Several of our process-tool and steriliser customers want a small absolute capacitance manometer, 0 to 10 Torr, giving 0 to 10 V. The gauges they can buy are too big and need too much power. Plan on 6,000 a year at a works cost near 200 dollars. It clamps to a standard KF16 port: 30 mm outside, 17.2 mm recess, 3 mm rim, 15° back. Leave 25 mm clear behind the sealing face for the clamp and fingers. The gauge must fit a space 45 mm square and 125 mm long from that face, with the cable leaving sideways. Some customers also want to plug in straight. Their cables end in 9-pin D-sub sockets with 4-40 screws 25 mm apart. Keep it under 250 g, since it hangs on the port.

Supply is anything from 12 to 30 V, and their cards give us 10 mA at most. Surroundings run from 0 to 80 °C. I want 1% of full scale at room temperature once it is zeroed, and no more than a zero trim between yearly calibrations. Users must reach the zero with a screwdriver while the cable is on, but shouldn't touch the span by accident. Purge lines can put 45 psi absolute (310 kPa) on it. The gas may be corrosive, and the space it fills should stay under 6 cm³ so that it pumps out fast. People will lean on the connector, so allow 100 N sideways there. The port has to reach the customer clean and unmarked.

We're an ordinary vacuum instrument maker: machining, grinding, sheet work, laser and arc welding, furnaces, clean assembly and leak testing. Outside we can get mouldings, castings, pressings, ceramics, glasswork, printed parts, boards and the usual catalogue parts.

## Design

## What 10 Torr asks of a foil

Ten Torr is 1.33 kPa. A foil with a free radius of 13 mm under 3.5 N/mm tension moves P·a²/4T = 0.00133 × 13² / (4 × 3.5) = 0.016 mm at its middle. Its own stiffness takes an estimated 13% of that, which leaves 0.014 mm. One per cent of full scale is therefore 0.00014 mm, and that figure governs the layout.

The other cases are:

- **Overpressure:** 310 kPa on one side of the foil, vacuum on the other.
- **Connector:** 100 N sideways, taken on the back of the cable connection.
- **Supply:** 12 V × 10 mA = 0.12 W at the low end.

## Choices that shape the gauge

| Question | Chosen | Alternative | Why it loses |
|---|---|---|---|
| Temperature | Unheated, to be corrected in the circuit (not in the model yet) | Sensor held hot | 0.12 W over about 74 cm² of case, at 10 W/m²K, gives 1.6 °C; holding it above 80 °C surroundings is out of reach |
| Path of connector load | Case and boards carried by a base on the inlet tube | Carried on the sensor | 100 N would bend the body that holds a 0.00014 mm measurement |
| Electrode | One, 22 mm across | Two concentric, same area in all | About 11 pF each, and a second glass seal; it would cancel some drift, but costs more |
| Cable exit | Plug on the end, bought right-angle adapter | Plug on the side | About 44 of the 45 mm, a flat on a round case and an upright board |
| Case fixing | Rolled into a groove | Screws | Tapped holes and more parts on every gauge |

A straight cable would have only 38 mm beyond the jack posts for its hood and bend, so the adapter serves the tight spaces. Where there is room it comes off, and the cable plugs in straight.

## The gap and its stop

The electrode stands 0.15 mm from the foil: 8.85 pF/m × 380 mm² / 0.15 mm = 22.4 pF. At full scale the mean gap over the electrode closes by 0.009 mm, and the reading rises to 23.8 pF. A gap of 0.05 mm would give a larger signal, but a grinding error of 0.003 mm would then be 6% of it instead of 2%, and the curve would be steeper. Even at 0.15 mm the 1/gap curve strays about 1.5% of span from a straight line, so the sensor board straightens it.

The foil is 0.05 mm nickel alloy 625, stretched to 70 MPa. Under overpressure it lands on the electrode, at an estimated 140 Torr. A shallow cone in the housing, 0.03 mm deep at its inner edge, backs the foil's rim. The electrode then takes 0.31 MPa × 380 mm² = 118 N, which passes through a shoulder on its pin into the glass.

Cup and housing each have a weld lip 0.5 mm thick beside a groove. One seam through both lips joins the foil with little heat, and the foil's land is 2 mm wide.

## Keeping the reference empty

Gas leaking or coming off the walls behind the foil would read as a zero shift. Every joint there is welded, brazed or fused glass. A getter takes up most of what remains. It sits in a thimble that stands 7 mm out of the housing, so that an induction coil can heat it alone. A sintered disc keeps its dust out of the gap.

On the gas side, a 21 mm baffle stops particles from striking the foil directly. Gas passes through a 1.25 mm slot round it.

## Keeping the cable's load off the sensor

The load runs through adapter, thumbscrews and posts into case and shield, then through base, tube and flange. The tube is 12.7 mm outside and 10.92 mm inside. With 100 N on the adapter's back, 100.5 mm from the tube's lower end, it sees 10,050 N·mm / 91 mm³ = 110 MPa.

The sensor stands 1.5 mm above the base's floor. A 1 mm steel shield bridges it and carries both boards. The only direct link from the boards to the sensor is a looped 0.5 mm wire.

The plug sits 3 mm off the axis. This gives more room beside it for two trimmer holes, whose near edges are 5.6 mm from the adapter's side, so a screwdriver reaches the zero with the cable on. The span hole is sealed by a label.

## Pieces, materials and processes at 6,000 a year

| Pieces | Material | Process and what it asks |
|---|---|---|
| Flange | 316L | Turned; seal face and recess in one chucking |
| Inlet tube | Nickel alloy 625 | Cut from drawn tube, ends faced |
| Process cup, reference housing | Nickel alloy 625 | Turned, stress relieved, lands lapped; housing also drilled |
| Base | 304 | Turned; steps that locate case and shield |
| Diaphragm | Nickel alloy 625 | Blanked 52 mm across for gripping, stretched, welded, trimmed to 30 |
| Baffle, electrode | Nickel alloy 625 | Blanked; electrode ground after welding |
| Collar, getter cap | Nickel alloy 625 | Turned from bar |
| Pin | 430 | Cold headed, drilled; outer end nickel plated |
| Bead | Soda-lime glass | Cut from drawn tube, fused |
| Pinch-off tube | Oxygen-free copper | Sawn, brazed, pinched shut |
| Lead | Copper | Bent from wire, tinned |
| Shield, case | 304 | Deep drawn, then pierced |
| Two boards | FR4 | Placed and reflowed; sensor board varnished |
| Labels | Polyester film | Die cut |
| Port cover | LDPE | Injection moulded; halves part at the widest line |

Getter, spring, sintered disc, standoffs, screws, board connectors, trimmers, D-sub plug, jack posts and adapter are bought.

## Order of assembly

1. Fuse pin, bead and collar. Braze the copper tube into the housing, weld in the feedthrough and electrode, and grind the gap. Wash, then add disc, spring, getter and cap.
2. Weld tube and baffle to the cup, then base and flange to the tube; passivate, clean and lap.
3. Weld the stretched foil between the two halves and trim it. Pump, bake at 200 °C, activate the getter and pinch off.
4. Solder the lead, weld on the shield, and add sensor board, standoffs and output board.
5. Fit case and jack posts, then roll the case into the base.
6. Set span and zero; add labels, adapter and port cover.

## Check against the brief

| Target | Verdict |
|---|---|
| KF16 port | Met: 30, 17.2 and 3 mm, 15° |
| 25 mm clear for the clamp | Met: base starts at 29 mm |
| 45 mm square, 125 mm long | Met: 38.3 × 39.8 mm, and 110.5 mm to the thumbscrew heads |
| Sideways or straight cable, 9-pin, 4-40 screws at 25 mm | Met |
| Under 250 g | Met: about 220 g (port and sensor 87, base, shield and case 80, electronics 26, adapter 26, cover 1) |
| Gas space under 6 cm³ | Met: 5.2 cm³ with the recess (tube and bores 3.1, recess 0.6, cup 1.5) |
| Zero reachable, span guarded | Met |
| 0 to 10 V, 12 to 30 V, 10 mA | To be tested |
| 1% of full scale; only a zero trim in a year | To be tested |
| 0 to 80 °C | Open until the temperature correction is designed, then to be tested |
| 310 kPa absolute | To be tested; foil estimated at 540 MPa against a yield of 900 if cold rolled, but only some 415 if annealed, so its temper must be specified, and its fatigue life under repeated venting worked out |
| Corrosive gas | To be tested for each gas; only 316L and nickel alloy 625 are wetted |
| 100 N at the connector | To be tested; the tube is safe at 110 MPa against a yield of at least 276, but the connector joint, the rolled case and the weld at the flange are in doubt. Before release, work them out for 100 N at 23.2, 72.6 and 100.5 mm, and strengthen any that falls short |
| Clean, unmarked port | To be tested in transit; the cover closes the port and shields the sealing face but for its outer 1 mm |
| Near 200 dollars | Not costed; one feedthrough, drawn case and shield, and bought connectors serve it |

The temperature drift stays open. Before correction, the zero may move 0.02 to 0.05% of full scale per degree, the price of one electrode and no heater. From 20 to 80 °C that makes 1.2 to 3%, so the sensor board needs a temperature sensor and a correction, and the buyer has yet to say what error he allows when hot.

I accept some weak spots. A fouled sensor is replaced whole. Reaching the boards means slitting the case and rolling on a new one. The adapter's thumbscrews stay tight by thread friction alone.

design.py (build123d, millimetres) builds the pieces and their assembly, and ends with product, the parts list, where each made piece names the folder of its shop programs. Its other words: bodies: what moves as one, the first standing still; joins: how the copies of a body hold; joints: a tree, each at 0 in the pose drawn; after: joints that move first; holds_by: the pair that keeps a setting, or hand, or load; order: each copy with the way it comes from, and how far; show: about six seconds of the product at work; stands: false if it is held, hung or bolted down; mounted: what a wall, door or bench holds; comes_out: pulls right out; in_place: wound, tied or threaded where it sits; yearly: how many are made in a year; spec: the ratings, loads, sizes and flows of such a product; fills: oil, gas, sand, potting or vacuum in a vessel, not drawn.

FILE: design.py
"""Absolute capacitance manometer, 0 to 10 Torr, with a KF16 port and a right-angle D-sub adapter.

Every piece has its z along the gauge's axis, except those of the adapter's outgoing plug, which stand square to it. Names that end in _Z are distances from the flange's face.
"""
from math import cos, pi, radians, sin, tan

from build123d import *


# Port: ISO 2861 KF16 flange on 1/2 x 0.035 inch tube
FLANGE_D, FLANGE_RIM, FLANGE_SLOPE, FLANGE_EDGE = 30, 3, 15, 0.5
RECESS_D, RECESS_DEEP = 17.2, 2.5
TUBE_D, TUBE_BORE, SOCKET_D = 12.7, 10.92, 12.85
TUBE_Z = 4  # floor of the flange's socket
FLANGE_T = FLANGE_RIM + (FLANGE_D - SOCKET_D) / 2 * tan(radians(FLANGE_SLOPE))
COVER_D, COVER_H, COVER_FOOT = 28, 5, 25.6  # black cover on the sealing face
COVER_ROOM, COVER_T, GRIP_TIGHT, GRIP_WALL, GRIP_DEEP, GRIP_LEAD = 24.4, 1.3, 0.25, 1, 2.3, 0.4  # its spigot grips in the recess

# Case, base and labels
CASE_D, CASE_T, CASE_CORNER = 38.1, 0.5, 1.5
BASE_Z, END_Z, BASE_RIM, CASE_SEAM = 29, 81.3, 0.8, 0.3  # the seam takes up the tolerance of the boards' stack
BASE_H, BASE_FLOOR, BASE_WELL, SPIGOT_H, BASE_LEAD = 6, 3, 32, 4.5, 0.3
CRIMP_AT, CRIMP_R, CRIMP_DEEP = 2.9, 1.5, 0.3  # round groove in the base's spigot, under the label
SPIGOT_D = CASE_D - 2 * CASE_T - 0.15
CRIMP_RING = SPIGOT_D / 2 - CRIMP_DEEP + CRIMP_R
CASE_Z = BASE_Z + BASE_RIM + CASE_SEAM
CASE_L = END_Z - CASE_Z
FILM, LABEL_Z, LABEL_L = 0.1, 30.5, 45.5
LABEL_WRAP = 350
TRIM_X, TRIM_Y, TRIM_HOLE = 7.5, -11.7, 3.5  # zero at +x, span at -x
DOT_D, DOT_Y = 6, -6
SEAL_SIZE = (6.5, 5, 0.5)  # width, height, corner radius, as are the outlines below

# D-sub: IEC 60807 shell size E, 9 poles, 4-40 UNC screw locks
DSUB_Y, DSUB_PITCH = 3, 25
DSUB_PLATE, DSUB_PLATE_T, CUTOUT = (30.8, 12.5, 2), 0.8, (19, 10.4, 3)
PLUG_IN, SOCKET_OUT, SOCKET_H = (16.9, 8.35, 2.6), (16.3, 7.9, 2.5), 6.2
SHELL_T, SHELL_H, SHELL_SLOPE = 0.4, 5.9, 10
DENT_PITCH, DENT_R, DENT_DEEP = 4, 1.2, 0.3  # three earthing dents on each long side
PIN_PITCH, PIN_ROWS, PIN_D, PIN_H = 2.77, 2.84, 1, 5.4
UNC_D, UNC_PITCH, UNC_CLEAR = 2.85, 0.635, 3.1
POST_AF, POST_H, POST_STUD, POST_DEEP = 4.75, 5.9, 4.8, 4.5
PLUG_RISE, PLUG_BACK, BOSS_D, TAIL_D, TAIL_L = 6.3, (18.5, 10.4, 2.6), 5, 0.6, 3
BOSS_DEEP, LOCK_D, LOCK_SLIT, LOCK_HOLE = 5.3, 3.1, 1, 3.2  # a board lock under each boss
SCREW_LOCKS = [(s * DSUB_PITCH / 2, 0) for s in (-1, 1)]
POLES = [((i - (n - 1) / 2) * PIN_PITCH, s * PIN_ROWS / 2) for n, s in ((5, 1), (4, -1)) for i in range(n)]

# Right-angle adapter, from the middle of its socket's plate; the tower carries the outgoing plug
ADAPTER_W, ADAPTER_H, ADAPTER_BACK, ADAPTER_LIP, ADAPTER_EDGE = 33.4, 14.6, 17.3, 1.5, 1.1
TOWER_AT, TOWER_TOP = 10.1, 12.4
WINDOW, WINDOW_DEEP, NOTCH_W = (31, 11.2, 0.3), 0.7, 7.5
PANEL, PANEL_DEEP = (17, 9), 0.15  # sunk field in the back
MARK_D, MARK_DEEP, MARK_Y = 1.6, 0.1, 9.3  # round mould mark on each face of the tower
PAD, PAD_AT = (0.6, 6.5, 13), (-3, 7.5)  # raised pad on each side
OUTLET_POST_AF, OUTLET_POST_HEX = 4.5, 4
KNOB_D, KNOB_H, KNOB_SLOT, KNOB_RIBS, KNOB_RINGS, KNURL = 5.7, 6, (1.2, 1.8), 20, 5, 0.25
KNOB_BITE = 3.2  # thread in the jack post

# Process side of the sensor
CAPSULE_D, FOIL_FREE, FOIL_BLANK = 30, 26, 52
LIP_T, LIP_GROOVE, LIP_H = 0.5, 1, 0.6  # weld lip on each side of the foil
FOIL_T = 0.05
CUP_H, CUP_SOCKET, CUP_FLOOR, CUP_LEDGE, CUP_WELL = 5.5, 1.2, 2, 3.5, 23.5
BAFFLE_D, BAFFLE_T, BAFFLE_SPAN, BAFFLE_TAB, BAFFLE_R = 21, 0.5, 25.5, 2.5, 0.4

# Reference side of the sensor
GAP, EDGE_STEP, BACKING = 0.15, 0.01, 0.03  # from the foil to the electrode, and to the foot and head of the cone that backs it
HOUSING_H, CHAMBER_D, CHAMBER_DEEP, COLLAR_SEAT, LEDGE_BORE = 8.5, 23, 3, 11, 8
ELECTRODE_D, ELECTRODE_T, ELECTRODE_HOLE = 22, 1.4, 2.55
STEM_D, STEM_L, STEM_HEAD, STEM_HEAD_T, STEM_HEAD_R = 2.5, 10.5, 4.8, 0.8, 0.2
COLLAR_D, COLLAR_BORE, COLLAR_L, COLLAR_LEAD, BEAD_L = COLLAR_SEAT - 0.04, 6, 4.5, 0.3, 4
GETTER_AT, GETTER_D, GETTER_H, FRIT_D, FRIT_T = (-8.2, -4.75), 4, 3, 5, 1
CAP_D, CAP_BORE, CAP_L, CAP_END, CAP_SEAT, CAP_SEAT_DEEP = 5.2, 4.2, 8, 0.6, 5.25, 2
SPRING_D, SPRING_WIRE, SPRING_FREE = 3.8, 0.3, 6.5
SPRING_L = CAP_L - CAP_END - GETTER_H
PINCH_AT, PINCH_D, PINCH_WALL, PINCH_SEAT, PINCH_DEEP = (8.2, -4.75), 3.18, 0.5, 3.25, 3
PINCH_ROUND, PINCH_TAPER, PINCH_FLAT, PUMP_END, PASSAGE_D = 5, 3, 2, 40, 2

# Boards on three columns of M2.5 standoffs; the shield carries them on the base, clear of the sensor
BOARD_D, BOARD_T, PAD_HOLE = 36.2, 1.6, 1
COLUMN_R, COLUMN_ANGLES = 12.5, (72, 108, 270)  # clear of the plug and the trimmers
COLUMNS = [(COLUMN_R * cos(radians(a)), COLUMN_R * sin(radians(a))) for a in COLUMN_ANGLES]
M, M_PITCH, M_CLEAR = 2.5, 0.45, 2.7
SCREW_L, SCREW_HEAD, SCREW_RECESS = 5, 2.1, (2.6, 0.6, 1.2)
STANDOFF_AF, STANDOFF_STUD, STANDOFF_DEEP, UPPER_L, LOWER_D, LOWER_L = 5, 6, 5, 12, 4.2, 4
SHIELD_D, SHIELD_T, SHIELD_CORNER, SHIELD_HOLE = 36.2, 1, 3, 6
SHIELD_SEAT = SHIELD_D - 2 * SHIELD_T - 0.1
LINK_Y, LINK_POLES, LINK_PITCH, LINK_PIN, LINK_OUT, LINK_SOCKET = -6.6, 5, 2.54, 0.64, 6, 8.5
LINK_PINS = [((i - (LINK_POLES - 1) / 2) * LINK_PITCH, 0) for i in range(LINK_POLES)]
TRIMMER, TRIMMER_OFF, TRIMMER_SCREW = (4.8, 3.5, 4.6), (1.2, 0.65), (1.5, 0.8)
TRIMMER_PLACES = [((TRIM_X, TRIM_Y), 90), ((-TRIM_X, TRIM_Y), 0)]

# Signal lead, from a hole in the pin's end to the middle of the sensor board
LEAD_D, LEAD_HOLE, LEAD_DEEP, LEAD_BEND = 0.5, 0.6, 2, 0.75
LEAD_FOOT, LEAD_RUN, LEAD_BACK, LEAD_TAIL = 3, 1, 0.6, 7.7  # straight lengths
LEAD_PAD_HOLE, TWIN_AT = 0.7, (-8.3, 0)  # its pad has an empty twin on the ring's reference side

# The boards' stack from the case's end down, and the sensor from the base up
PLUG_Z = END_Z - CASE_T
OUTPUT_Z = PLUG_Z - PLUG_RISE - BOARD_T
SENSOR_Z = OUTPUT_Z - UPPER_L - BOARD_T
SHIELD_Z = BASE_Z + SPIGOT_H
SHIELD_L = SENSOR_Z - LOWER_L + SHIELD_T - SHIELD_Z
CUP_Z = BASE_Z + BASE_FLOOR + 1.5
HOUSING_Z = CUP_Z + CUP_H + FOIL_T
LID_Z = HOUSING_Z + HOUSING_H
CAP_Z = LID_Z - CAP_SEAT_DEEP + FRIT_T
TUBE_L = CUP_Z + CUP_SOCKET - TUBE_Z
COLLAR_Z = HOUSING_Z + CHAMBER_DEEP
ADAPTER_Z = END_Z + POST_H
AXIS_HEIGHT = CASE_D / 2 + FILM

UP, DOWN = (Align.CENTER, Align.CENTER, Align.MIN), (Align.CENTER, Align.CENTER, Align.MAX)
OUTLET = Plane((0, TOWER_TOP - WINDOW_DEEP, TOWER_AT), x_dir=(1, 0, 0), z_dir=(0, 1, 0))  # plate of the adapter's plug


def sleeve(d, bore, length):
    with BuildPart() as piece:
        Cylinder(d / 2, length, align=UP)
        Hole(bore / 2)
    return piece.part


def disc(d, thickness):
    with BuildPart() as piece:
        Cylinder(d / 2, thickness, align=UP)
    return piece.part


def dome(d, height, corner):
    with BuildPart() as piece:
        Cylinder(d / 2, height, align=UP)
        fillet(piece.edges().sort_by(Axis.Z)[-1], corner)
    return piece.part


def drawn_cup(d, height, corner, wall):
    return dome(d, height, corner) - dome(d - 2 * wall, height - wall, corner - wall)


def lip_groove(z):
    return Pos(Z=z) * sleeve(CAPSULE_D, CAPSULE_D - 2 * LIP_H, LIP_GROOVE)


def d_corners(width, height, radius):
    """Corners of a D-sub outline that is `width` over its rounded ends; the wide side is +y."""
    slope = radians(SHELL_SLOPE)
    wide = width / 2 - radius + radius / cos(slope) + radius * tan(slope)
    narrow = wide - height * tan(slope)
    return [(wide, height / 2), (-wide, height / 2), (-narrow, -height / 2), (narrow, -height / 2)]


def d_shape(width, height, radius, grow=0):
    with BuildSketch() as outline:
        Polygon(*d_corners(width + 2 * grow, height + 2 * grow, radius + grow), align=None)
        fillet(outline.vertices(), radius + grow)
    return outline.sketch


def hexagon(across_flats, height):
    """Hexagon bar with turned ends."""
    with BuildPart() as bar:
        Cylinder(0.59 * across_flats, height, align=UP)
        chamfer(bar.edges().filter_by(GeomType.CIRCLE), 0.08 * across_flats)
        with BuildSketch():
            RegularPolygon(across_flats / 2, 6, major_radius=False)
        extrude(amount=height, mode=Mode.INTERSECT)
    return bar.part


def make_flange():
    with BuildPart() as flange:
        with BuildSketch(Plane.XZ) as section:
            Polygon((0, 0), (FLANGE_D / 2, 0), (FLANGE_D / 2, FLANGE_RIM), (SOCKET_D / 2, FLANGE_T), (0, FLANGE_T), align=None)
            fillet(section.vertices().group_by(Axis.X)[-1], FLANGE_EDGE)
        revolve(axis=Axis.Z)
        Cylinder(RECESS_D / 2, RECESS_DEEP, align=UP, mode=Mode.SUBTRACT)
        with Locations((0, 0, FLANGE_T)):
            CounterBoreHole(TUBE_BORE / 2, SOCKET_D / 2, FLANGE_T - TUBE_Z)
    return flange.part


def make_port_cover():
    """Keeps dust out of the port and knocks off the sealing face; it pulls off with about 12 N."""
    spigot, under = (RECESS_D + GRIP_TIGHT) / 2, COVER_H - COVER_T
    widest, top = (COVER_D / 2, COVER_H / 2), ((COVER_D - COVER_H) / 2, COVER_H)
    with BuildPart() as cover:
        with BuildSketch(Plane.XZ) as section:
            with BuildLine():
                TangentArc(widest, (COVER_FOOT / 2, 0), tangent=(0, -1))
                TangentArc(widest, top, tangent=(0, 1))
                Polyline(top, (0, COVER_H), (0, under), (spigot - GRIP_WALL + 0.1, under), (spigot - GRIP_WALL + 0.2, -GRIP_DEEP),
                         (spigot - GRIP_LEAD / 2, -GRIP_DEEP), (spigot, 2 * GRIP_LEAD - GRIP_DEEP), (spigot, 0), (spigot + 0.1, under),
                         (COVER_ROOM / 2 - 0.1, under), (COVER_ROOM / 2, 0), (COVER_FOOT / 2, 0))
            make_face()
            corners = [v for v in section.vertices() if abs(v.Y - under) < 1e-6 and v.X > 1]
            fillet(corners, COVER_T / 2)
        revolve(axis=Axis.Z)
    return cover.part


def make_inlet_tube():
    return sleeve(TUBE_D, TUBE_BORE, TUBE_L)


def make_base():
    """The case is crimped on its spigot, and the shield stands on the step above."""
    with BuildPart() as base:
        Cylinder(CASE_D / 2, BASE_RIM, align=UP)
        Cylinder(SPIGOT_D / 2, SPIGOT_H, align=UP)
        Cylinder(SHIELD_SEAT / 2, BASE_H, align=UP)
        rims = base.edges().filter_by(GeomType.CIRCLE).group_by(Axis.Z)
        chamfer([level.sort_by(SortBy.RADIUS)[-1] for level in (rims[0], rims[-2], rims[-1])], BASE_LEAD)
        with Locations((0, 0, CRIMP_AT)):
            Torus(CRIMP_RING, CRIMP_R, mode=Mode.SUBTRACT)
        with Locations((0, 0, BASE_H)):
            CounterBoreHole(SOCKET_D / 2, BASE_WELL / 2, BASE_H - BASE_FLOOR)
    return base.part


def make_process_cup():
    """Takes the tube below, the baffle on its ledge and the foil on its rim."""
    with BuildPart() as cup:
        Cylinder(CAPSULE_D / 2, CUP_H, align=UP)
        Cylinder(SOCKET_D / 2, CUP_SOCKET, align=UP, mode=Mode.SUBTRACT)
        with Locations((0, 0, CUP_H)):
            CounterBoreHole(TUBE_BORE / 2, CUP_WELL / 2, CUP_H - CUP_FLOOR)
            Hole(FOIL_FREE / 2, CUP_H - CUP_LEDGE)
        add(lip_groove(CUP_H - LIP_T - LIP_GROOVE), mode=Mode.SUBTRACT)
    return cup.part


def make_baffle():
    """Gas passes round the disc, between its four tabs."""
    with BuildPart() as baffle:
        with BuildSketch() as outline:
            Circle(BAFFLE_D / 2)
            with PolarLocations(0, 2, angular_range=180):
                Rectangle(BAFFLE_SPAN, BAFFLE_TAB)
            fillet(outline.vertices(), BAFFLE_R)
        extrude(amount=BAFFLE_T)
    return baffle.part


def make_diaphragm():
    """Stretched to 70 MPa by the blank's rim, welded and trimmed; its middle moves 0.014 at 10 Torr, and lands on the electrode near 140."""
    return disc(CAPSULE_D, FOIL_T)


def make_reference_housing():
    with BuildPart() as housing:
        Cylinder(CAPSULE_D / 2, HOUSING_H, align=UP)
        add(lip_groove(LIP_T), mode=Mode.SUBTRACT)
        Cylinder(FOIL_FREE / 2, EDGE_STEP, align=UP, mode=Mode.SUBTRACT)  # fixes the foil's working diameter
        with Locations((0, 0, EDGE_STEP)):  # backs the foil's rim at overpressure
            Cone(FOIL_FREE / 2, CHAMBER_D / 2, BACKING - EDGE_STEP, align=UP, mode=Mode.SUBTRACT)
        Cylinder(CHAMBER_D / 2, CHAMBER_DEEP, align=UP, mode=Mode.SUBTRACT)
        Cylinder(COLLAR_SEAT / 2, CHAMBER_DEEP + COLLAR_L, align=UP, mode=Mode.SUBTRACT)
        with Locations((0, 0, HOUSING_H)):
            Hole(LEDGE_BORE / 2)
            with Locations(GETTER_AT):
                CounterBoreHole(PASSAGE_D / 2, CAP_SEAT / 2, CAP_SEAT_DEEP, HOUSING_H - CHAMBER_DEEP)
            with Locations(PINCH_AT):
                CounterBoreHole(PASSAGE_D / 2, PINCH_SEAT / 2, PINCH_DEEP, HOUSING_H - CHAMBER_DEEP)
    return housing.part


def make_electrode():
    """22.4 pF to the foil at zero, 23.8 pF at 10 Torr."""
    return sleeve(ELECTRODE_D, ELECTRODE_HOLE, ELECTRODE_T)


def make_feedthrough_pin():
    with BuildPart() as pin:
        with Locations((0, 0, ELECTRODE_T)):
            Cylinder(STEM_HEAD / 2, STEM_HEAD_T, align=UP)
        fillet(pin.edges().filter_by(GeomType.CIRCLE), STEM_HEAD_R)
        Cylinder(STEM_D / 2, STEM_L, align=UP)
        with Locations((0, 0, STEM_L)):
            Hole(LEAD_HOLE / 2, LEAD_DEEP)
    return pin.part


def make_glass_bead():
    """As fused."""
    return sleeve(COLLAR_BORE, STEM_D, BEAD_L)


def make_collar():
    """Stays elastic as it cools, and grips the glass with 130 MPa at 20 C and still 25 at 400 C."""
    with BuildPart() as collar:
        Cylinder(COLLAR_D / 2, COLLAR_L, align=UP)
        chamfer(collar.edges().sort_by(Axis.Z)[-1], COLLAR_LEAD)
        Hole(COLLAR_BORE / 2)
    return collar.part


def make_getter_cap():
    """Holds the getter clear of the housing, so that an induction coil can activate it alone."""
    with BuildPart() as cap:
        Cylinder(CAP_D / 2, CAP_L, align=UP)
        Cylinder(CAP_BORE / 2, CAP_L - CAP_END, align=UP, mode=Mode.SUBTRACT)
    return cap.part


def make_pinch_off_tube():
    """Pinched shut once the reference chamber is pumped and baked."""
    flat = (pi * (PINCH_D - PINCH_WALL) / 2 + PINCH_WALL, 2 * PINCH_WALL)
    start, shut = Plane.XY.offset(PINCH_ROUND), Plane.XY.offset(PINCH_ROUND + PINCH_TAPER)
    with BuildPart() as tube:
        Cylinder(PINCH_D / 2, PINCH_ROUND, align=UP)
        with BuildSketch(start):
            Circle(PINCH_D / 2)
        with BuildSketch(shut):
            Ellipse(flat[0] / 2, 2 * flat[1] / pi)
        loft()
        extrude(tube.faces().sort_by(Axis.Z)[-1], PINCH_FLAT)
        Cylinder(PINCH_D / 2 - PINCH_WALL, PINCH_ROUND, align=UP, mode=Mode.SUBTRACT)
        with BuildSketch(start):
            Circle(PINCH_D / 2 - PINCH_WALL)
        with BuildSketch(shut):
            Ellipse(flat[0] / 2 - 1.5 * PINCH_WALL, PINCH_WALL / 10)
        loft(mode=Mode.SUBTRACT)
    return tube.part


def make_lead():
    """The loop keeps the board's movement off the electrode."""
    out, low = LEAD_RUN + 2 * LEAD_BEND, LEAD_FOOT + LEAD_BEND
    high = low + LEAD_BACK + 2 * LEAD_BEND
    with BuildPart() as lead:
        with BuildLine(Plane.XZ):
            FilletPolyline((0, 0), (0, low), (out, low), (out, high), (0, high), (0, high + LEAD_BEND + LEAD_TAIL), radius=LEAD_BEND)
        with BuildSketch():
            Circle(LEAD_D / 2)
        sweep()
    return lead.part


def make_shield():
    """Screens the sensor and bridges it, so that no load from the plug or the boards reaches it."""
    with BuildPart() as shield:
        add(drawn_cup(SHIELD_D, SHIELD_L, SHIELD_CORNER, SHIELD_T))
        Hole(SHIELD_HOLE / 2)
        with Locations(*COLUMNS):
            Hole(LOWER_D / 2)
    return shield.part


def round_board():
    with BuildPart() as board:
        Cylinder(BOARD_D / 2, BOARD_T, align=UP)
        with Locations(*COLUMNS):
            Hole(M_CLEAR / 2)
        with Locations((0, LINK_Y)), Locations(*LINK_PINS):
            Hole(PAD_HOLE / 2)
    return board.part


def make_sensor_board():
    """Voltage reference, oscillator, diode ring, first amplifier and linearisation."""
    with BuildPart() as board:
        add(round_board())
        with Locations((0, 0), TWIN_AT):
            Hole(LEAD_PAD_HOLE / 2)
    return board.part


def make_output_board():
    """Surge protection, regulator, zero, span and output amplifier."""
    with BuildPart() as board:
        add(round_board())
        with Locations((0, DSUB_Y)):
            with Locations(*POLES):
                Hole(PAD_HOLE / 2)
            with Locations(*SCREW_LOCKS):
                Hole(LOCK_HOLE / 2)
    return board.part


def case_blank():
    with BuildPart() as case:
        add(drawn_cup(CASE_D, CASE_L, CASE_CORNER, CASE_T))
        with BuildSketch(Plane.XY.offset(CASE_L)):
            with Locations((0, DSUB_Y)):
                add(d_shape(*CUTOUT))
                with Locations(*SCREW_LOCKS):
                    Circle(UNC_CLEAR / 2)
            with Locations(*[at for at, _ in TRIMMER_PLACES]):
                Circle(TRIM_HOLE / 2)
        extrude(amount=-2 * CASE_T, mode=Mode.SUBTRACT)
    return case.part


def make_case():
    """Its mouth is rolled into the base's groove."""
    with BuildPart() as case:
        with Locations((0, 0, BASE_Z + CRIMP_AT - CASE_Z)):
            Torus(CRIMP_RING, CRIMP_R)
            Cylinder(CASE_D / 2 - CASE_T, 2 * CRIMP_R, mode=Mode.INTERSECT)
        add(case_blank())
        with Locations((0, 0, BASE_Z + CRIMP_AT - CASE_Z)):
            Torus(CRIMP_RING, CRIMP_R - CASE_T, mode=Mode.SUBTRACT)
    return case.part


def make_wrap_label():
    with BuildPart() as label:
        with BuildSketch(Plane.XZ):
            with Locations((CASE_D / 2, 0)):
                Rectangle(FILM, LABEL_L, align=Align.MIN)
        revolve(axis=Axis.Z, revolution_arc=LABEL_WRAP)
    return label.part


def make_dot_label():
    return disc(DOT_D, FILM)


def make_span_seal():
    with BuildPart() as seal:
        with BuildSketch():
            RectangleRounded(*SEAL_SIZE)
        extrude(amount=FILM)
    return seal.part


# Bought parts

def make_getter():
    return disc(GETTER_D, GETTER_H)


def make_getter_spring():
    """Presses the getter into the cap's end with 1 N."""
    return sleeve(SPRING_D, SPRING_D - 2 * SPRING_WIRE, SPRING_L)


def make_frit():
    """Lets gas through to the getter and keeps its dust out of the gap."""
    return disc(FRIT_D, FRIT_T)


def standoff(across_flats, length, thread, stud, deep):
    with BuildPart() as piece:
        add(hexagon(across_flats, length))
        Cylinder(thread / 2, stud, align=DOWN)
        chamfer(piece.edges().group_by(Axis.Z)[0], thread / 10)  # the stud's undercut is left off
        with Locations((0, 0, length)):
            Hole(thread / 2, deep)
    return piece.part


def make_lower_standoff():
    return sleeve(LOWER_D, M, LOWER_L)  # without the head that sinks into the sheet


def make_upper_standoff():
    return standoff(STANDOFF_AF, UPPER_L, M, STANDOFF_STUD, STANDOFF_DEEP)


def make_jack_post():
    return standoff(POST_AF, POST_H, UNC_D, POST_STUD, POST_DEEP)


def make_board_screw():
    """ISO 7045 M2.5 x 5."""
    with BuildPart() as screw:
        Cylinder(M, SCREW_HEAD, align=UP)
        fillet(screw.edges().sort_by(Axis.Z)[-1], SCREW_HEAD / 2)
        with Locations((0, 0, SCREW_HEAD)), PolarLocations(0, 2, angular_range=180):
            Box(*SCREW_RECESS, align=DOWN, mode=Mode.SUBTRACT)
        Cylinder(M / 2, SCREW_L, align=DOWN)
    return screw.part


def make_link_header():
    with BuildPart() as header:
        Box(LINK_POLES * LINK_PITCH, LINK_PITCH, LINK_PITCH, align=UP)
        with Locations((0, 0, -TAIL_L)), Locations(*LINK_PINS):
            Box(LINK_PIN, LINK_PIN, TAIL_L + LINK_PITCH + LINK_OUT, align=UP)
    return header.part


def make_link_socket():
    with BuildPart() as socket:
        Box(LINK_POLES * LINK_PITCH, LINK_PITCH, LINK_SOCKET, align=UP)
        with Locations(*LINK_PINS):
            Cylinder(TAIL_D / 2, TAIL_L, align=DOWN)
            with Locations((0, 0, LINK_SOCKET)):
                Box(LINK_PIN, LINK_PIN, LINK_OUT, align=DOWN, mode=Mode.SUBTRACT)
    return socket.part


def make_trimmer_body():
    """The origin lies under its screw."""
    with BuildPart() as body:
        with Locations(TRIMMER_OFF):
            Box(*TRIMMER, align=UP)
    return body.part


def make_trimmer_screw():
    d, height = TRIMMER_SCREW
    with BuildPart() as screw:
        Cylinder(d / 2, height, align=UP)
        with Locations((0, 0, height)):
            Box(d, d / 4, height / 2, align=DOWN, mode=Mode.SUBTRACT)
    return screw.part


def plug_shell(plate):
    """Plate and dimpled shroud of a D-sub plug; the plate's front is z = 0."""
    with BuildPart() as shell:
        with BuildSketch():
            RectangleRounded(*plate)
            with Locations(*SCREW_LOCKS):
                Circle(UNC_D / 2, mode=Mode.SUBTRACT)
        extrude(amount=-DSUB_PLATE_T)
        extrude(d_shape(*PLUG_IN, SHELL_T), SHELL_H)
        extrude(d_shape(*PLUG_IN), SHELL_H, both=True, mode=Mode.SUBTRACT)
        with Locations((0, 0, SHELL_H / 2)), GridLocations(DENT_PITCH, PLUG_IN[1] + 2 * (SHELL_T + DENT_R - DENT_DEEP), 3, 2):
            Sphere(DENT_R, mode=Mode.SUBTRACT)
    return shell.part


def make_plug_shell():
    with BuildPart() as shell:
        add(plug_shell(DSUB_PLATE))
        with Locations(*SCREW_LOCKS):
            with Locations((0, 0, -PLUG_RISE)):  # tapped bosses that stand on the board, and their locks
                Cylinder(BOSS_D / 2, PLUG_RISE, align=UP)
                Cylinder(LOCK_D / 2, TAIL_L, align=DOWN)
                Box(LOCK_SLIT, LOCK_D, TAIL_L, align=DOWN, mode=Mode.SUBTRACT)
            Hole(UNC_D / 2, BOSS_DEEP)
    return shell.part


def make_plug_insert():
    with BuildPart() as insert:
        extrude(d_shape(*PLUG_IN), -DSUB_PLATE_T)
        with BuildSketch(Plane.XY.offset(-DSUB_PLATE_T)):
            add(d_shape(*PLUG_BACK))
        extrude(amount=DSUB_PLATE_T - PLUG_RISE)
        with Locations((0, 0, -PLUG_RISE)), Locations(*POLES):
            Cylinder(TAIL_D / 2, TAIL_L, align=DOWN)  # the pins' tails, as part of the insert
    return insert.part


def make_plug_pins():
    with BuildPart() as pins:
        with Locations(*POLES):
            Cylinder(PIN_D / 2, PIN_H, align=UP)
        fillet(pins.edges().group_by(Axis.Z)[-1], 0.45 * PIN_D)
    return pins.part


def make_adapter_body():
    """Moulded over the nine wires from socket to plug."""
    tower = 2 * (ADAPTER_BACK - TOWER_AT)
    with BuildPart() as body:
        with Locations((0, 0, -ADAPTER_LIP)):
            Box(ADAPTER_W, ADAPTER_H, ADAPTER_BACK + ADAPTER_LIP, align=UP)
        with Locations((0, TOWER_TOP / 2, TOWER_AT)):
            Box(ADAPTER_W, TOWER_TOP, tower)
        fillet(body.edges(), ADAPTER_EDGE)
        with Locations(*[(s * ADAPTER_W / 2, *PAD_AT) for s in (-1, 1)]):
            Box(*PAD)
        with BuildSketch(Plane.XY.offset(DSUB_PLATE_T)):
            RectangleRounded(*DSUB_PLATE)
        extrude(amount=-DSUB_PLATE_T - ADAPTER_LIP, mode=Mode.SUBTRACT)
        with BuildSketch(OUTLET.offset(-DSUB_PLATE_T)):
            RectangleRounded(*WINDOW)
        extrude(amount=DSUB_PLATE_T + WINDOW_DEEP, mode=Mode.SUBTRACT)
        with BuildSketch(OUTLET.offset(WINDOW_DEEP / 2)):
            Rectangle(ADAPTER_W, NOTCH_W)
        extrude(amount=WINDOW_DEEP, mode=Mode.SUBTRACT)
        with Locations((0, 0, ADAPTER_BACK)):
            Box(*PANEL, PANEL_DEEP, align=DOWN, mode=Mode.SUBTRACT)
            with Locations(*SCREW_LOCKS):
                Hole(UNC_CLEAR / 2)
        with Locations(*[(0, MARK_Y, TOWER_AT + s * tower / 2) for s in (-1, 1)]):
            Cylinder(MARK_D / 2, 2 * MARK_DEEP, mode=Mode.SUBTRACT)
    return body.part


def make_adapter_socket():
    with BuildPart() as socket:
        with BuildSketch():
            RectangleRounded(*DSUB_PLATE)
            with Locations(*SCREW_LOCKS):
                Circle(UNC_CLEAR / 2, mode=Mode.SUBTRACT)
        extrude(amount=DSUB_PLATE_T)
        with BuildSketch():
            add(d_shape(*SOCKET_OUT))
            with Locations(*POLES):
                Circle(PIN_D / 2 + 0.03, mode=Mode.SUBTRACT)
        extrude(amount=-SOCKET_H)
    return socket.part


def make_adapter_shell():
    return plug_shell(WINDOW)


def make_adapter_insert():
    with BuildPart() as insert:
        extrude(d_shape(*PLUG_IN), -DSUB_PLATE_T)
        with BuildSketch():  # the shroud's lining
            add(d_shape(*PLUG_IN))
            add(d_shape(*PLUG_IN, -0.1), mode=Mode.SUBTRACT)
        extrude(amount=SHELL_H - SHELL_T)
    return insert.part


def make_adapter_post():
    with BuildPart() as post:
        add(hexagon(OUTLET_POST_AF, OUTLET_POST_HEX))
        Cylinder(OUTLET_POST_AF / 2 - 0.05, POST_H, align=UP)
        Cylinder(UNC_D / 2, DSUB_PLATE_T, align=DOWN)
        with Locations((0, 0, POST_H)):
            CounterSinkHole(UNC_D / 2, 1.9, POST_DEEP, 90)
    return post.part


def make_thumbscrew():
    with BuildPart() as screw:
        with BuildSketch():
            Circle(KNOB_D / 2)
            with PolarLocations(KNOB_D / 2, KNOB_RIBS):
                Rectangle(KNURL, KNURL, rotation=45, mode=Mode.SUBTRACT)
        extrude(amount=KNOB_H)
        with BuildSketch(Plane.XZ):  # the knurl's cross cuts, as rings
            with Locations(*[(KNOB_D / 2, KNOB_H * i / KNOB_RINGS) for i in range(KNOB_RINGS + 1)]):
                Rectangle(KNURL, KNURL, rotation=45)
        revolve(axis=Axis.Z, mode=Mode.SUBTRACT)
        with Locations((0, 0, KNOB_H)):
            Box(KNOB_D, *KNOB_SLOT, align=DOWN, mode=Mode.SUBTRACT)
        Cylinder(UNC_D / 2, ADAPTER_BACK + KNOB_BITE, align=DOWN)
    return screw.part


def at(z, xy=(0, 0), turn=0):
    """A place on the gauge, which lies along the product's x."""
    return Location(Plane((0, 0, AXIS_HEIGHT), x_dir=(0, 1, 0), z_dir=(1, 0, 0))) * Location((*xy, z), (0, 0, turn))


PLUG, ADAPTER = at(PLUG_Z, (0, DSUB_Y)), at(ADAPTER_Z, (0, DSUB_Y))
TRIMMERS = [at(OUTPUT_Z + BOARD_T, *place) for place in TRIMMER_PLACES]
KNOBS = [ADAPTER * Location((*xy, ADAPTER_BACK), (0, 0, turn)) for xy, turn in zip(SCREW_LOCKS, (25, 80))]

if __name__ == "__main__":
    assembly = Compound(children=[
        at(0) * make_flange(),  # Flange-1
        at(TUBE_Z) * make_inlet_tube(),  # Inlet tube-1
        at(BASE_Z) * make_base(),  # Base-1
        at(CUP_Z) * make_process_cup(),  # Process cup-1
        at(CUP_Z + CUP_LEDGE) * make_baffle(),  # Baffle-1
        at(CUP_Z + CUP_H) * make_diaphragm(),  # Diaphragm-1
        at(HOUSING_Z) * make_reference_housing(),  # Reference housing-1
        at(HOUSING_Z + GAP) * make_electrode(),  # Electrode-1
        at(HOUSING_Z + GAP) * make_feedthrough_pin(),  # Feedthrough pin-1
        at(COLLAR_Z + (COLLAR_L - BEAD_L) / 2) * make_glass_bead(),  # Glass bead-1
        at(COLLAR_Z) * make_collar(),  # Collar-1
        at(CAP_Z - FRIT_T, GETTER_AT) * make_frit(),  # Frit-1
        at(CAP_Z, GETTER_AT) * make_getter_spring(),  # Getter spring-1
        at(CAP_Z + SPRING_L, GETTER_AT) * make_getter(),  # Getter-1
        at(CAP_Z, GETTER_AT) * make_getter_cap(),  # Getter cap-1
        at(LID_Z - PINCH_DEEP, PINCH_AT, 60) * make_pinch_off_tube(),  # Pinch-off tube-1
        at(HOUSING_Z + GAP + STEM_L - LEAD_DEEP, turn=90) * make_lead(),  # Lead-1
        at(SHIELD_Z) * make_shield(),  # Shield-1
        *[at(SENSOR_Z - LOWER_L, xy) * make_lower_standoff() for xy in COLUMNS],  # Lower standoff
        at(SENSOR_Z) * make_sensor_board(),  # Sensor board-1
        at(SENSOR_Z + BOARD_T, (0, LINK_Y)) * make_link_socket(),  # Link socket-1
        *[at(SENSOR_Z + BOARD_T, xy) * make_upper_standoff() for xy in COLUMNS],  # Upper standoff
        at(OUTPUT_Z) * make_output_board(),  # Output board-1
        at(OUTPUT_Z, (0, LINK_Y)) * Rot(180, 0, 0) * make_link_header(),  # Link header-1
        *[at(OUTPUT_Z + BOARD_T, xy) * make_board_screw() for xy in COLUMNS],  # Board screw
        *[place * make_trimmer_body() for place in TRIMMERS],  # Trimmer
        *[place * Pos(Z=TRIMMER[2]) * make_trimmer_screw() for place in TRIMMERS],  # Trimmer screw
        PLUG * make_plug_shell(),  # Plug shell-1
        PLUG * make_plug_insert(),  # Plug insert-1
        PLUG * make_plug_pins(),  # Plug pins-1
        at(CASE_Z) * make_case(),  # Case-1
        *[PLUG * Pos(*xy, CASE_T) * make_jack_post() for xy in SCREW_LOCKS],  # Jack post
        at(LABEL_Z, turn=90 - LABEL_WRAP / 2) * make_wrap_label(),  # Wrap label-1
        *[at(END_Z, (x, DOT_Y)) * make_dot_label() for x in (TRIM_X, -TRIM_X)],  # Dot label
        at(END_Z, (-TRIM_X, TRIM_Y)) * make_span_seal(),  # Span seal-1
        ADAPTER * make_adapter_body(),  # Adapter body-1
        ADAPTER * make_adapter_socket(),  # Adapter socket-1
        ADAPTER * OUTLET.location * make_adapter_shell(),  # Adapter shell-1
        ADAPTER * OUTLET.location * make_adapter_insert(),  # Adapter insert-1
        ADAPTER * OUTLET.location * make_plug_pins(),  # Adapter pins-1
        *[ADAPTER * OUTLET.location * Pos(*xy) * make_adapter_post() for xy in SCREW_LOCKS],  # Adapter post
        *[place * make_thumbscrew() for place in KNOBS],  # Thumbscrew
        at(0) * Rot(180, 0, 0) * make_port_cover(),  # Port cover-1
    ])


def made(name, material, finish, **more):
    return {name: {"folder": name.lower().replace(" ", "_").replace("-", "_"), "material": material, "finish": finish, **more}}


def bought(name, sold_as, material, finish, grams, **more):
    return {name: {"bought": sold_as, "material": material, "finish": finish, "grams": grams, **more}}


def thread(male, d, pitch, start, end, xy=(0, 0)):
    return {"male": male, "d": d, "pitch": pitch, "from": [*xy, start], "to": [*xy, end]}


def copies(name, count):
    return [f"{name}-{i + 1}" for i in range(count)]


def step(*names, way=1, travel=15, **more):
    return {"put": list(names), "from": [way, 0, 0], "travel": travel, **more}


ALLOY = "nickel alloy 625"
DSUB = "D-sub plug, 9 pins, upright for a board, with 4-40 bosses and board locks"
ANGLED = "right-angle D-sub adapter, 9 poles, socket to plug, with thumbscrews"
TRIMPOT = "cermet trimmer 10k 0.25 W, 11 turns, 4 mm, top adjust"
ADAPTER_PARTS = ["Adapter body-1", "Adapter socket-1", "Adapter shell-1", "Adapter insert-1", "Adapter pins-1", *copies("Adapter post", 2)]
LABELS = ["Wrap label-1", "Dot label-1", "Dot label-2", "Span seal-1"]
WETTED = ["Flange-1", "Inlet tube-1", "Process cup-1", "Baffle-1", "Diaphragm-1"]
LOCKED = [*[(post, "Plug shell-1") for post in copies("Jack post", 2)], *zip(copies("Upper standoff", 3), copies("Lower standoff", 3)),
          *zip(copies("Board screw", 3), copies("Upper standoff", 3))]
UNSCREWED, UNPLUGGED, UNCOVERED = 15 * 360, 9, 8
ALONG = [1, 0, 0]

product = {
    "name": "Capacitance manometer, 0 to 10 Torr",
    "yearly": 6000,
    "pieces": {
        **made("Flange", "stainless steel 316L", "stainless"),
        **made("Inlet tube", ALLOY, "stainless"),
        **made("Base", "stainless steel 304", "stainless"),
        **made("Process cup", ALLOY, "stainless"),
        **made("Baffle", ALLOY, "stainless"),
        **made("Diaphragm", ALLOY, "stainless"),
        **made("Reference housing", ALLOY, "stainless"),
        **made("Electrode", ALLOY, "stainless"),
        **made("Feedthrough pin", "stainless steel 430", "nickel"),
        **made("Glass bead", "soda-lime glass", "clear"),
        **made("Collar", ALLOY, "stainless"),
        **made("Getter cap", ALLOY, "stainless"),
        **made("Pinch-off tube", "copper OFHC", "copper", set=True),
        **made("Lead", "copper", "tin"),
        **made("Shield", "stainless steel 304", "stainless"),
        **made("Sensor board", "FR4", "green plastic"),
        **made("Output board", "FR4", "green plastic"),
        **made("Case", "stainless steel 304", "polished stainless", set=True),
        **made("Wrap label", "polyester film", "white plastic"),
        **made("Dot label", "polyester film", "white plastic"),
        **made("Span seal", "polyester film", "light grey plastic"),
        **made("Port cover", "LDPE", "black plastic", flexible=True),
        "Lower standoff": {"bought": "STANDOFF M2.5x4", "finish": "stainless"},  # of hardened stainless, to clinch in 304
        "Board screw": {"bought": "ISO7045 M2.5x5"},
        **bought("Getter", "sintered getter pellet 4 x 3", "sintered zirconium-vanadium-iron alloy", "blackened steel", 0.2),
        **bought("Getter spring", f"compression spring, wire {SPRING_WIRE}, {SPRING_D} across, {SPRING_FREE} free length, 0.45 N/mm, to 600 C",
                 "nickel alloy X-750", "stainless", 0.04),
        **bought("Frit", "sintered filter disc 5 x 1, pores 2 microns", "stainless steel 316L", "stainless", 0.1),
        **bought("Upper standoff", "male-female hexagon standoff M2.5 x 12 + 6, 5 across flats, brass", "brass", "brass", 2.2,
                 threads=[thread(True, M, M_PITCH, 0, -STANDOFF_STUD), thread(False, M, M_PITCH, UPPER_L, UPPER_L - STANDOFF_DEEP)]),
        **bought("Link socket", "board-to-board socket, 5 contacts at 2.54, 8.5 high, 3 A", "phosphor bronze in PBT", "black plastic", 0.2),
        **bought("Link header", "board-to-board header, 5 pins at 2.54, 3 A", "brass in PBT", "black plastic", 0.2),
        **bought("Trimmer", TRIMPOT, "cermet in PBT", "#1e50b4 plastic", 0.15),
        **bought("Trimmer screw", TRIMPOT, "brass", "brass", 0.01),
        **bought("Plug shell", DSUB, "steel", "nickel", 4, threads=[thread(False, UNC_D, UNC_PITCH, 0, -BOSS_DEEP, xy) for xy in SCREW_LOCKS]),
        **bought("Plug insert", DSUB, "PBT-GF30", "black plastic", 1.5),
        **bought("Plug pins", DSUB, "brass", "gold", 0.3),
        **bought("Jack post", "D-sub jack post 4-40 UNC, hexagon 4.75 x 5.9", "steel", "zinc steel", 0.9,
                 threads=[thread(True, UNC_D, UNC_PITCH, 0, -POST_STUD), thread(False, UNC_D, UNC_PITCH, POST_H, POST_H - POST_DEEP)]),
        **bought("Adapter body", ANGLED, "PVC", "#8c8d96 plastic", 14),
        **bought("Adapter socket", ANGLED, "steel", "nickel", 3),
        **bought("Adapter shell", ANGLED, "steel", "nickel", 2.5),
        **bought("Adapter insert", ANGLED, "PBT-GF30", "#1450b9 plastic", 0.5),
        **bought("Adapter pins", ANGLED, "brass", "gold", 0.3),
        **bought("Adapter post", ANGLED, "brass", "nickel", 0.7, threads=[thread(False, UNC_D, UNC_PITCH, POST_H, POST_H - POST_DEEP)]),
        **bought("Thumbscrew", ANGLED, "steel", "nickel", 2,
                 threads=[thread(True, UNC_D, UNC_PITCH, 1 - ADAPTER_BACK, -ADAPTER_BACK - KNOB_BITE)]),
    },
    "bodies": {"gauge": ["Flange-1"], "adapter": ADAPTER_PARTS, "left screw": ["Thumbscrew-1"], "right screw": ["Thumbscrew-2"],
               "zero screw": ["Trimmer screw-1"], "span screw": ["Trimmer screw-2"], "cover": ["Port cover-1"]},
    "joins": [
        ["Inlet tube-1", "Flange-1", "weld"],  # all welds by laser under argon, without filler; those of the port from inside
        ["Inlet tube-1", "Process cup-1", "weld"],
        ["Base-1", "Inlet tube-1", "weld"],
        ["Baffle-1", "Process cup-1", "weld"],
        ["Diaphragm-1", "Process cup-1", "weld"],  # one seam through both lips, while the stretching ring holds the foil
        ["Diaphragm-1", "Reference housing-1", "weld"],
        ["Electrode-1", "Feedthrough pin-1", "weld"],
        ["Glass bead-1", "Feedthrough pin-1", "weld"],  # a compression seal, fused in a furnace on a graphite jig
        ["Glass bead-1", "Collar-1", "weld"],  # from the same firing
        ["Collar-1", "Reference housing-1", "weld"],  # seated on its ledge, from the chamber's side
        ["Getter cap-1", "Reference housing-1", "weld"],
        ["Pinch-off tube-1", "Reference housing-1", "braze"],  # in vacuum, with a palladium-silver-copper filler
        ["Shield-1", "Base-1", "weld"],  # six stitches
        *[[post, "Shield-1", "press"] for post in copies("Lower standoff", 3)],
        ["Case-1", "Base-1", "crimp"],  # once the jack posts are tight
        ["Lead-1", "Feedthrough pin-1", "solder"],
        *[[part, "Sensor board-1", "solder"] for part in ("Lead-1", "Link socket-1")],
        *[[part, "Output board-1", "solder"] for part in ("Link header-1", "Plug insert-1", "Plug shell-1", "Trimmer-1", "Trimmer-2")],
        *[[label, "Case-1", "glue"] for label in LABELS],
        *[[male, female, "glue"] for male, female in LOCKED],  # thread-locking adhesive, of a grade that hand tools undo
    ],
    "joints": [
        {"name": "unplug", "type": "slide", "on": "gauge", "moves": "adapter", "at": ADAPTER.position, "axis": ALONG, "range": [0, UNPLUGGED],
         "comes_out": True, "after": {"left lock": UNSCREWED, "right lock": UNSCREWED}},
        # The thumbscrews are free after five turns, and then ride with the adapter
        *[{"name": f"{side} lock", "type": "screw", "on": "gauge", "moves": f"{side} screw", "at": place.position, "axis": ALONG,
           "pitch": UNC_PITCH, "range": [0, UNSCREWED], "comes_out": True} for side, place in zip(("left", "right"), KNOBS)],
        # Each trimmer has 11 turns of travel; its screw idles on at both ends
        *[{"name": name, "type": "hinge", "on": "gauge", "moves": f"{name} screw", "at": TRIMMERS[i].position, "axis": ALONG,
           "holds_by": [f"Trimmer screw-{i + 1}", f"Trimmer-{i + 1}"]} for i, name in enumerate(("zero", "span"))],
        {"name": "uncover", "type": "slide", "on": "gauge", "moves": "cover", "at": at(0).position, "axis": [-1, 0, 0], "range": [0, UNCOVERED],
         "comes_out": True, "holds_by": ["Port cover-1", "Flange-1"]},
    ],
    "order": [
        {"group": "feedthrough", "steps": [{"put": ["Feedthrough pin-1"]}, step("Glass bead-1"), step("Collar-1")]},
        # The electrode is ground to its gap once it is welded on, and the chamber is washed before the getter goes in
        {"group": "reference side", "steps": [
            {"put": ["Reference housing-1"]}, step("Pinch-off tube-1"), step("@feedthrough", way=-1), step("Electrode-1", way=-1),
            step("Frit-1"), step("Getter spring-1"), step("Getter-1"), step("Getter cap-1")]},
        {"group": "shield unit", "steps": [{"put": ["Shield-1"]}, step(*copies("Lower standoff", 3), way=-1, travel=25)]},
        {"group": "output unit", "steps": [
            {"put": ["Output board-1"]}, step("Trimmer-1", "Trimmer screw-1"), step("Trimmer-2", "Trimmer screw-2"),
            step("Plug shell-1", "Plug insert-1", "Plug pins-1"), step("Link header-1", way=-1)]},
        {"group": "sensor unit", "steps": [{"put": ["Sensor board-1"]}, step("Link socket-1")]},
        # The port is welded whole, passivated, cleaned and lapped before the foil goes on
        {"put": ["Process cup-1"]}, step("Inlet tube-1", way=-1), step("Baffle-1"), step("Base-1", way=-1, travel=35), step("Flange-1", way=-1),
        # Both sides are then pumped and baked at 200 C, the getter is held at 450 C for 10 minutes, and the tube is pinched off
        step("Diaphragm-1"), step("@reference side"),
        # The sensor board is matched to the sensor while it lies open, on a test lead in its socket
        step("Lead-1"), step("@shield unit", travel=30), step("@sensor unit"), step(*copies("Upper standoff", 3)),
        step("@output unit"), step(*copies("Board screw", 3)), step("Case-1", travel=60), step(*copies("Jack post", 2)),
        {"put": ["Wrap label-1"], "in_place": "wound"}, step("Dot label-1", "Dot label-2"), step("Span seal-1"),
        step(*ADAPTER_PARTS, *copies("Thumbscrew", 2)), step("Port cover-1", way=-1),
    ],
    "show": [
        {"move": {"zero": 720}, "seconds": 1},
        {"move": {"left lock": UNSCREWED, "right lock": UNSCREWED}, "seconds": 1.5},
        {"move": {"unplug": UNPLUGGED, "uncover": UNCOVERED}, "seconds": 1},
        {"move": {"unplug": 0, "uncover": 0}, "seconds": 1},
        {"move": {"left lock": 0, "right lock": 0}, "seconds": 1.5},
    ],
    "fills": [{"in": "Reference housing-1", "of": "vacuum", "litres": 0.0008}],
    "stands": False,
    "mounted": ["Flange-1"],
    "spec": {
        "mates": [["Flange-1", "KF16 flange", at(0).position, [-1, 0, 0]]],
        "vacuum": [*WETTED, "Reference housing-1", "Electrode-1", "Feedthrough pin-1", "Glass bead-1", "Collar-1",
                   "Frit-1", "Getter spring-1", "Getter-1", "Getter cap-1", "Pinch-off tube-1"],
        "wetted": WETTED, "mbar": 1e-7, "bake_c": 80, "bar": 3.1, "range_c": [0, 80],  # bar is the proof pressure, absolute
        "volts": 24, "watts": 0.24, "grams": 250,
        "loads": [{"in": "Process cup-1", "bar": 3.1}, {"on": "Adapter body-1", "newtons": 100, "way": [0, 0, -1]}],
        # A dead end: gas fills it as far as the foil, through the slot of 1.25 round the baffle
        "flows": [{"of": "nitrogen", "bar": 3.1, "in": at(TUBE_Z + 1).position, "out": at(CUP_Z + CUP_H - 0.7).position, "bore": 1}],
    },
}
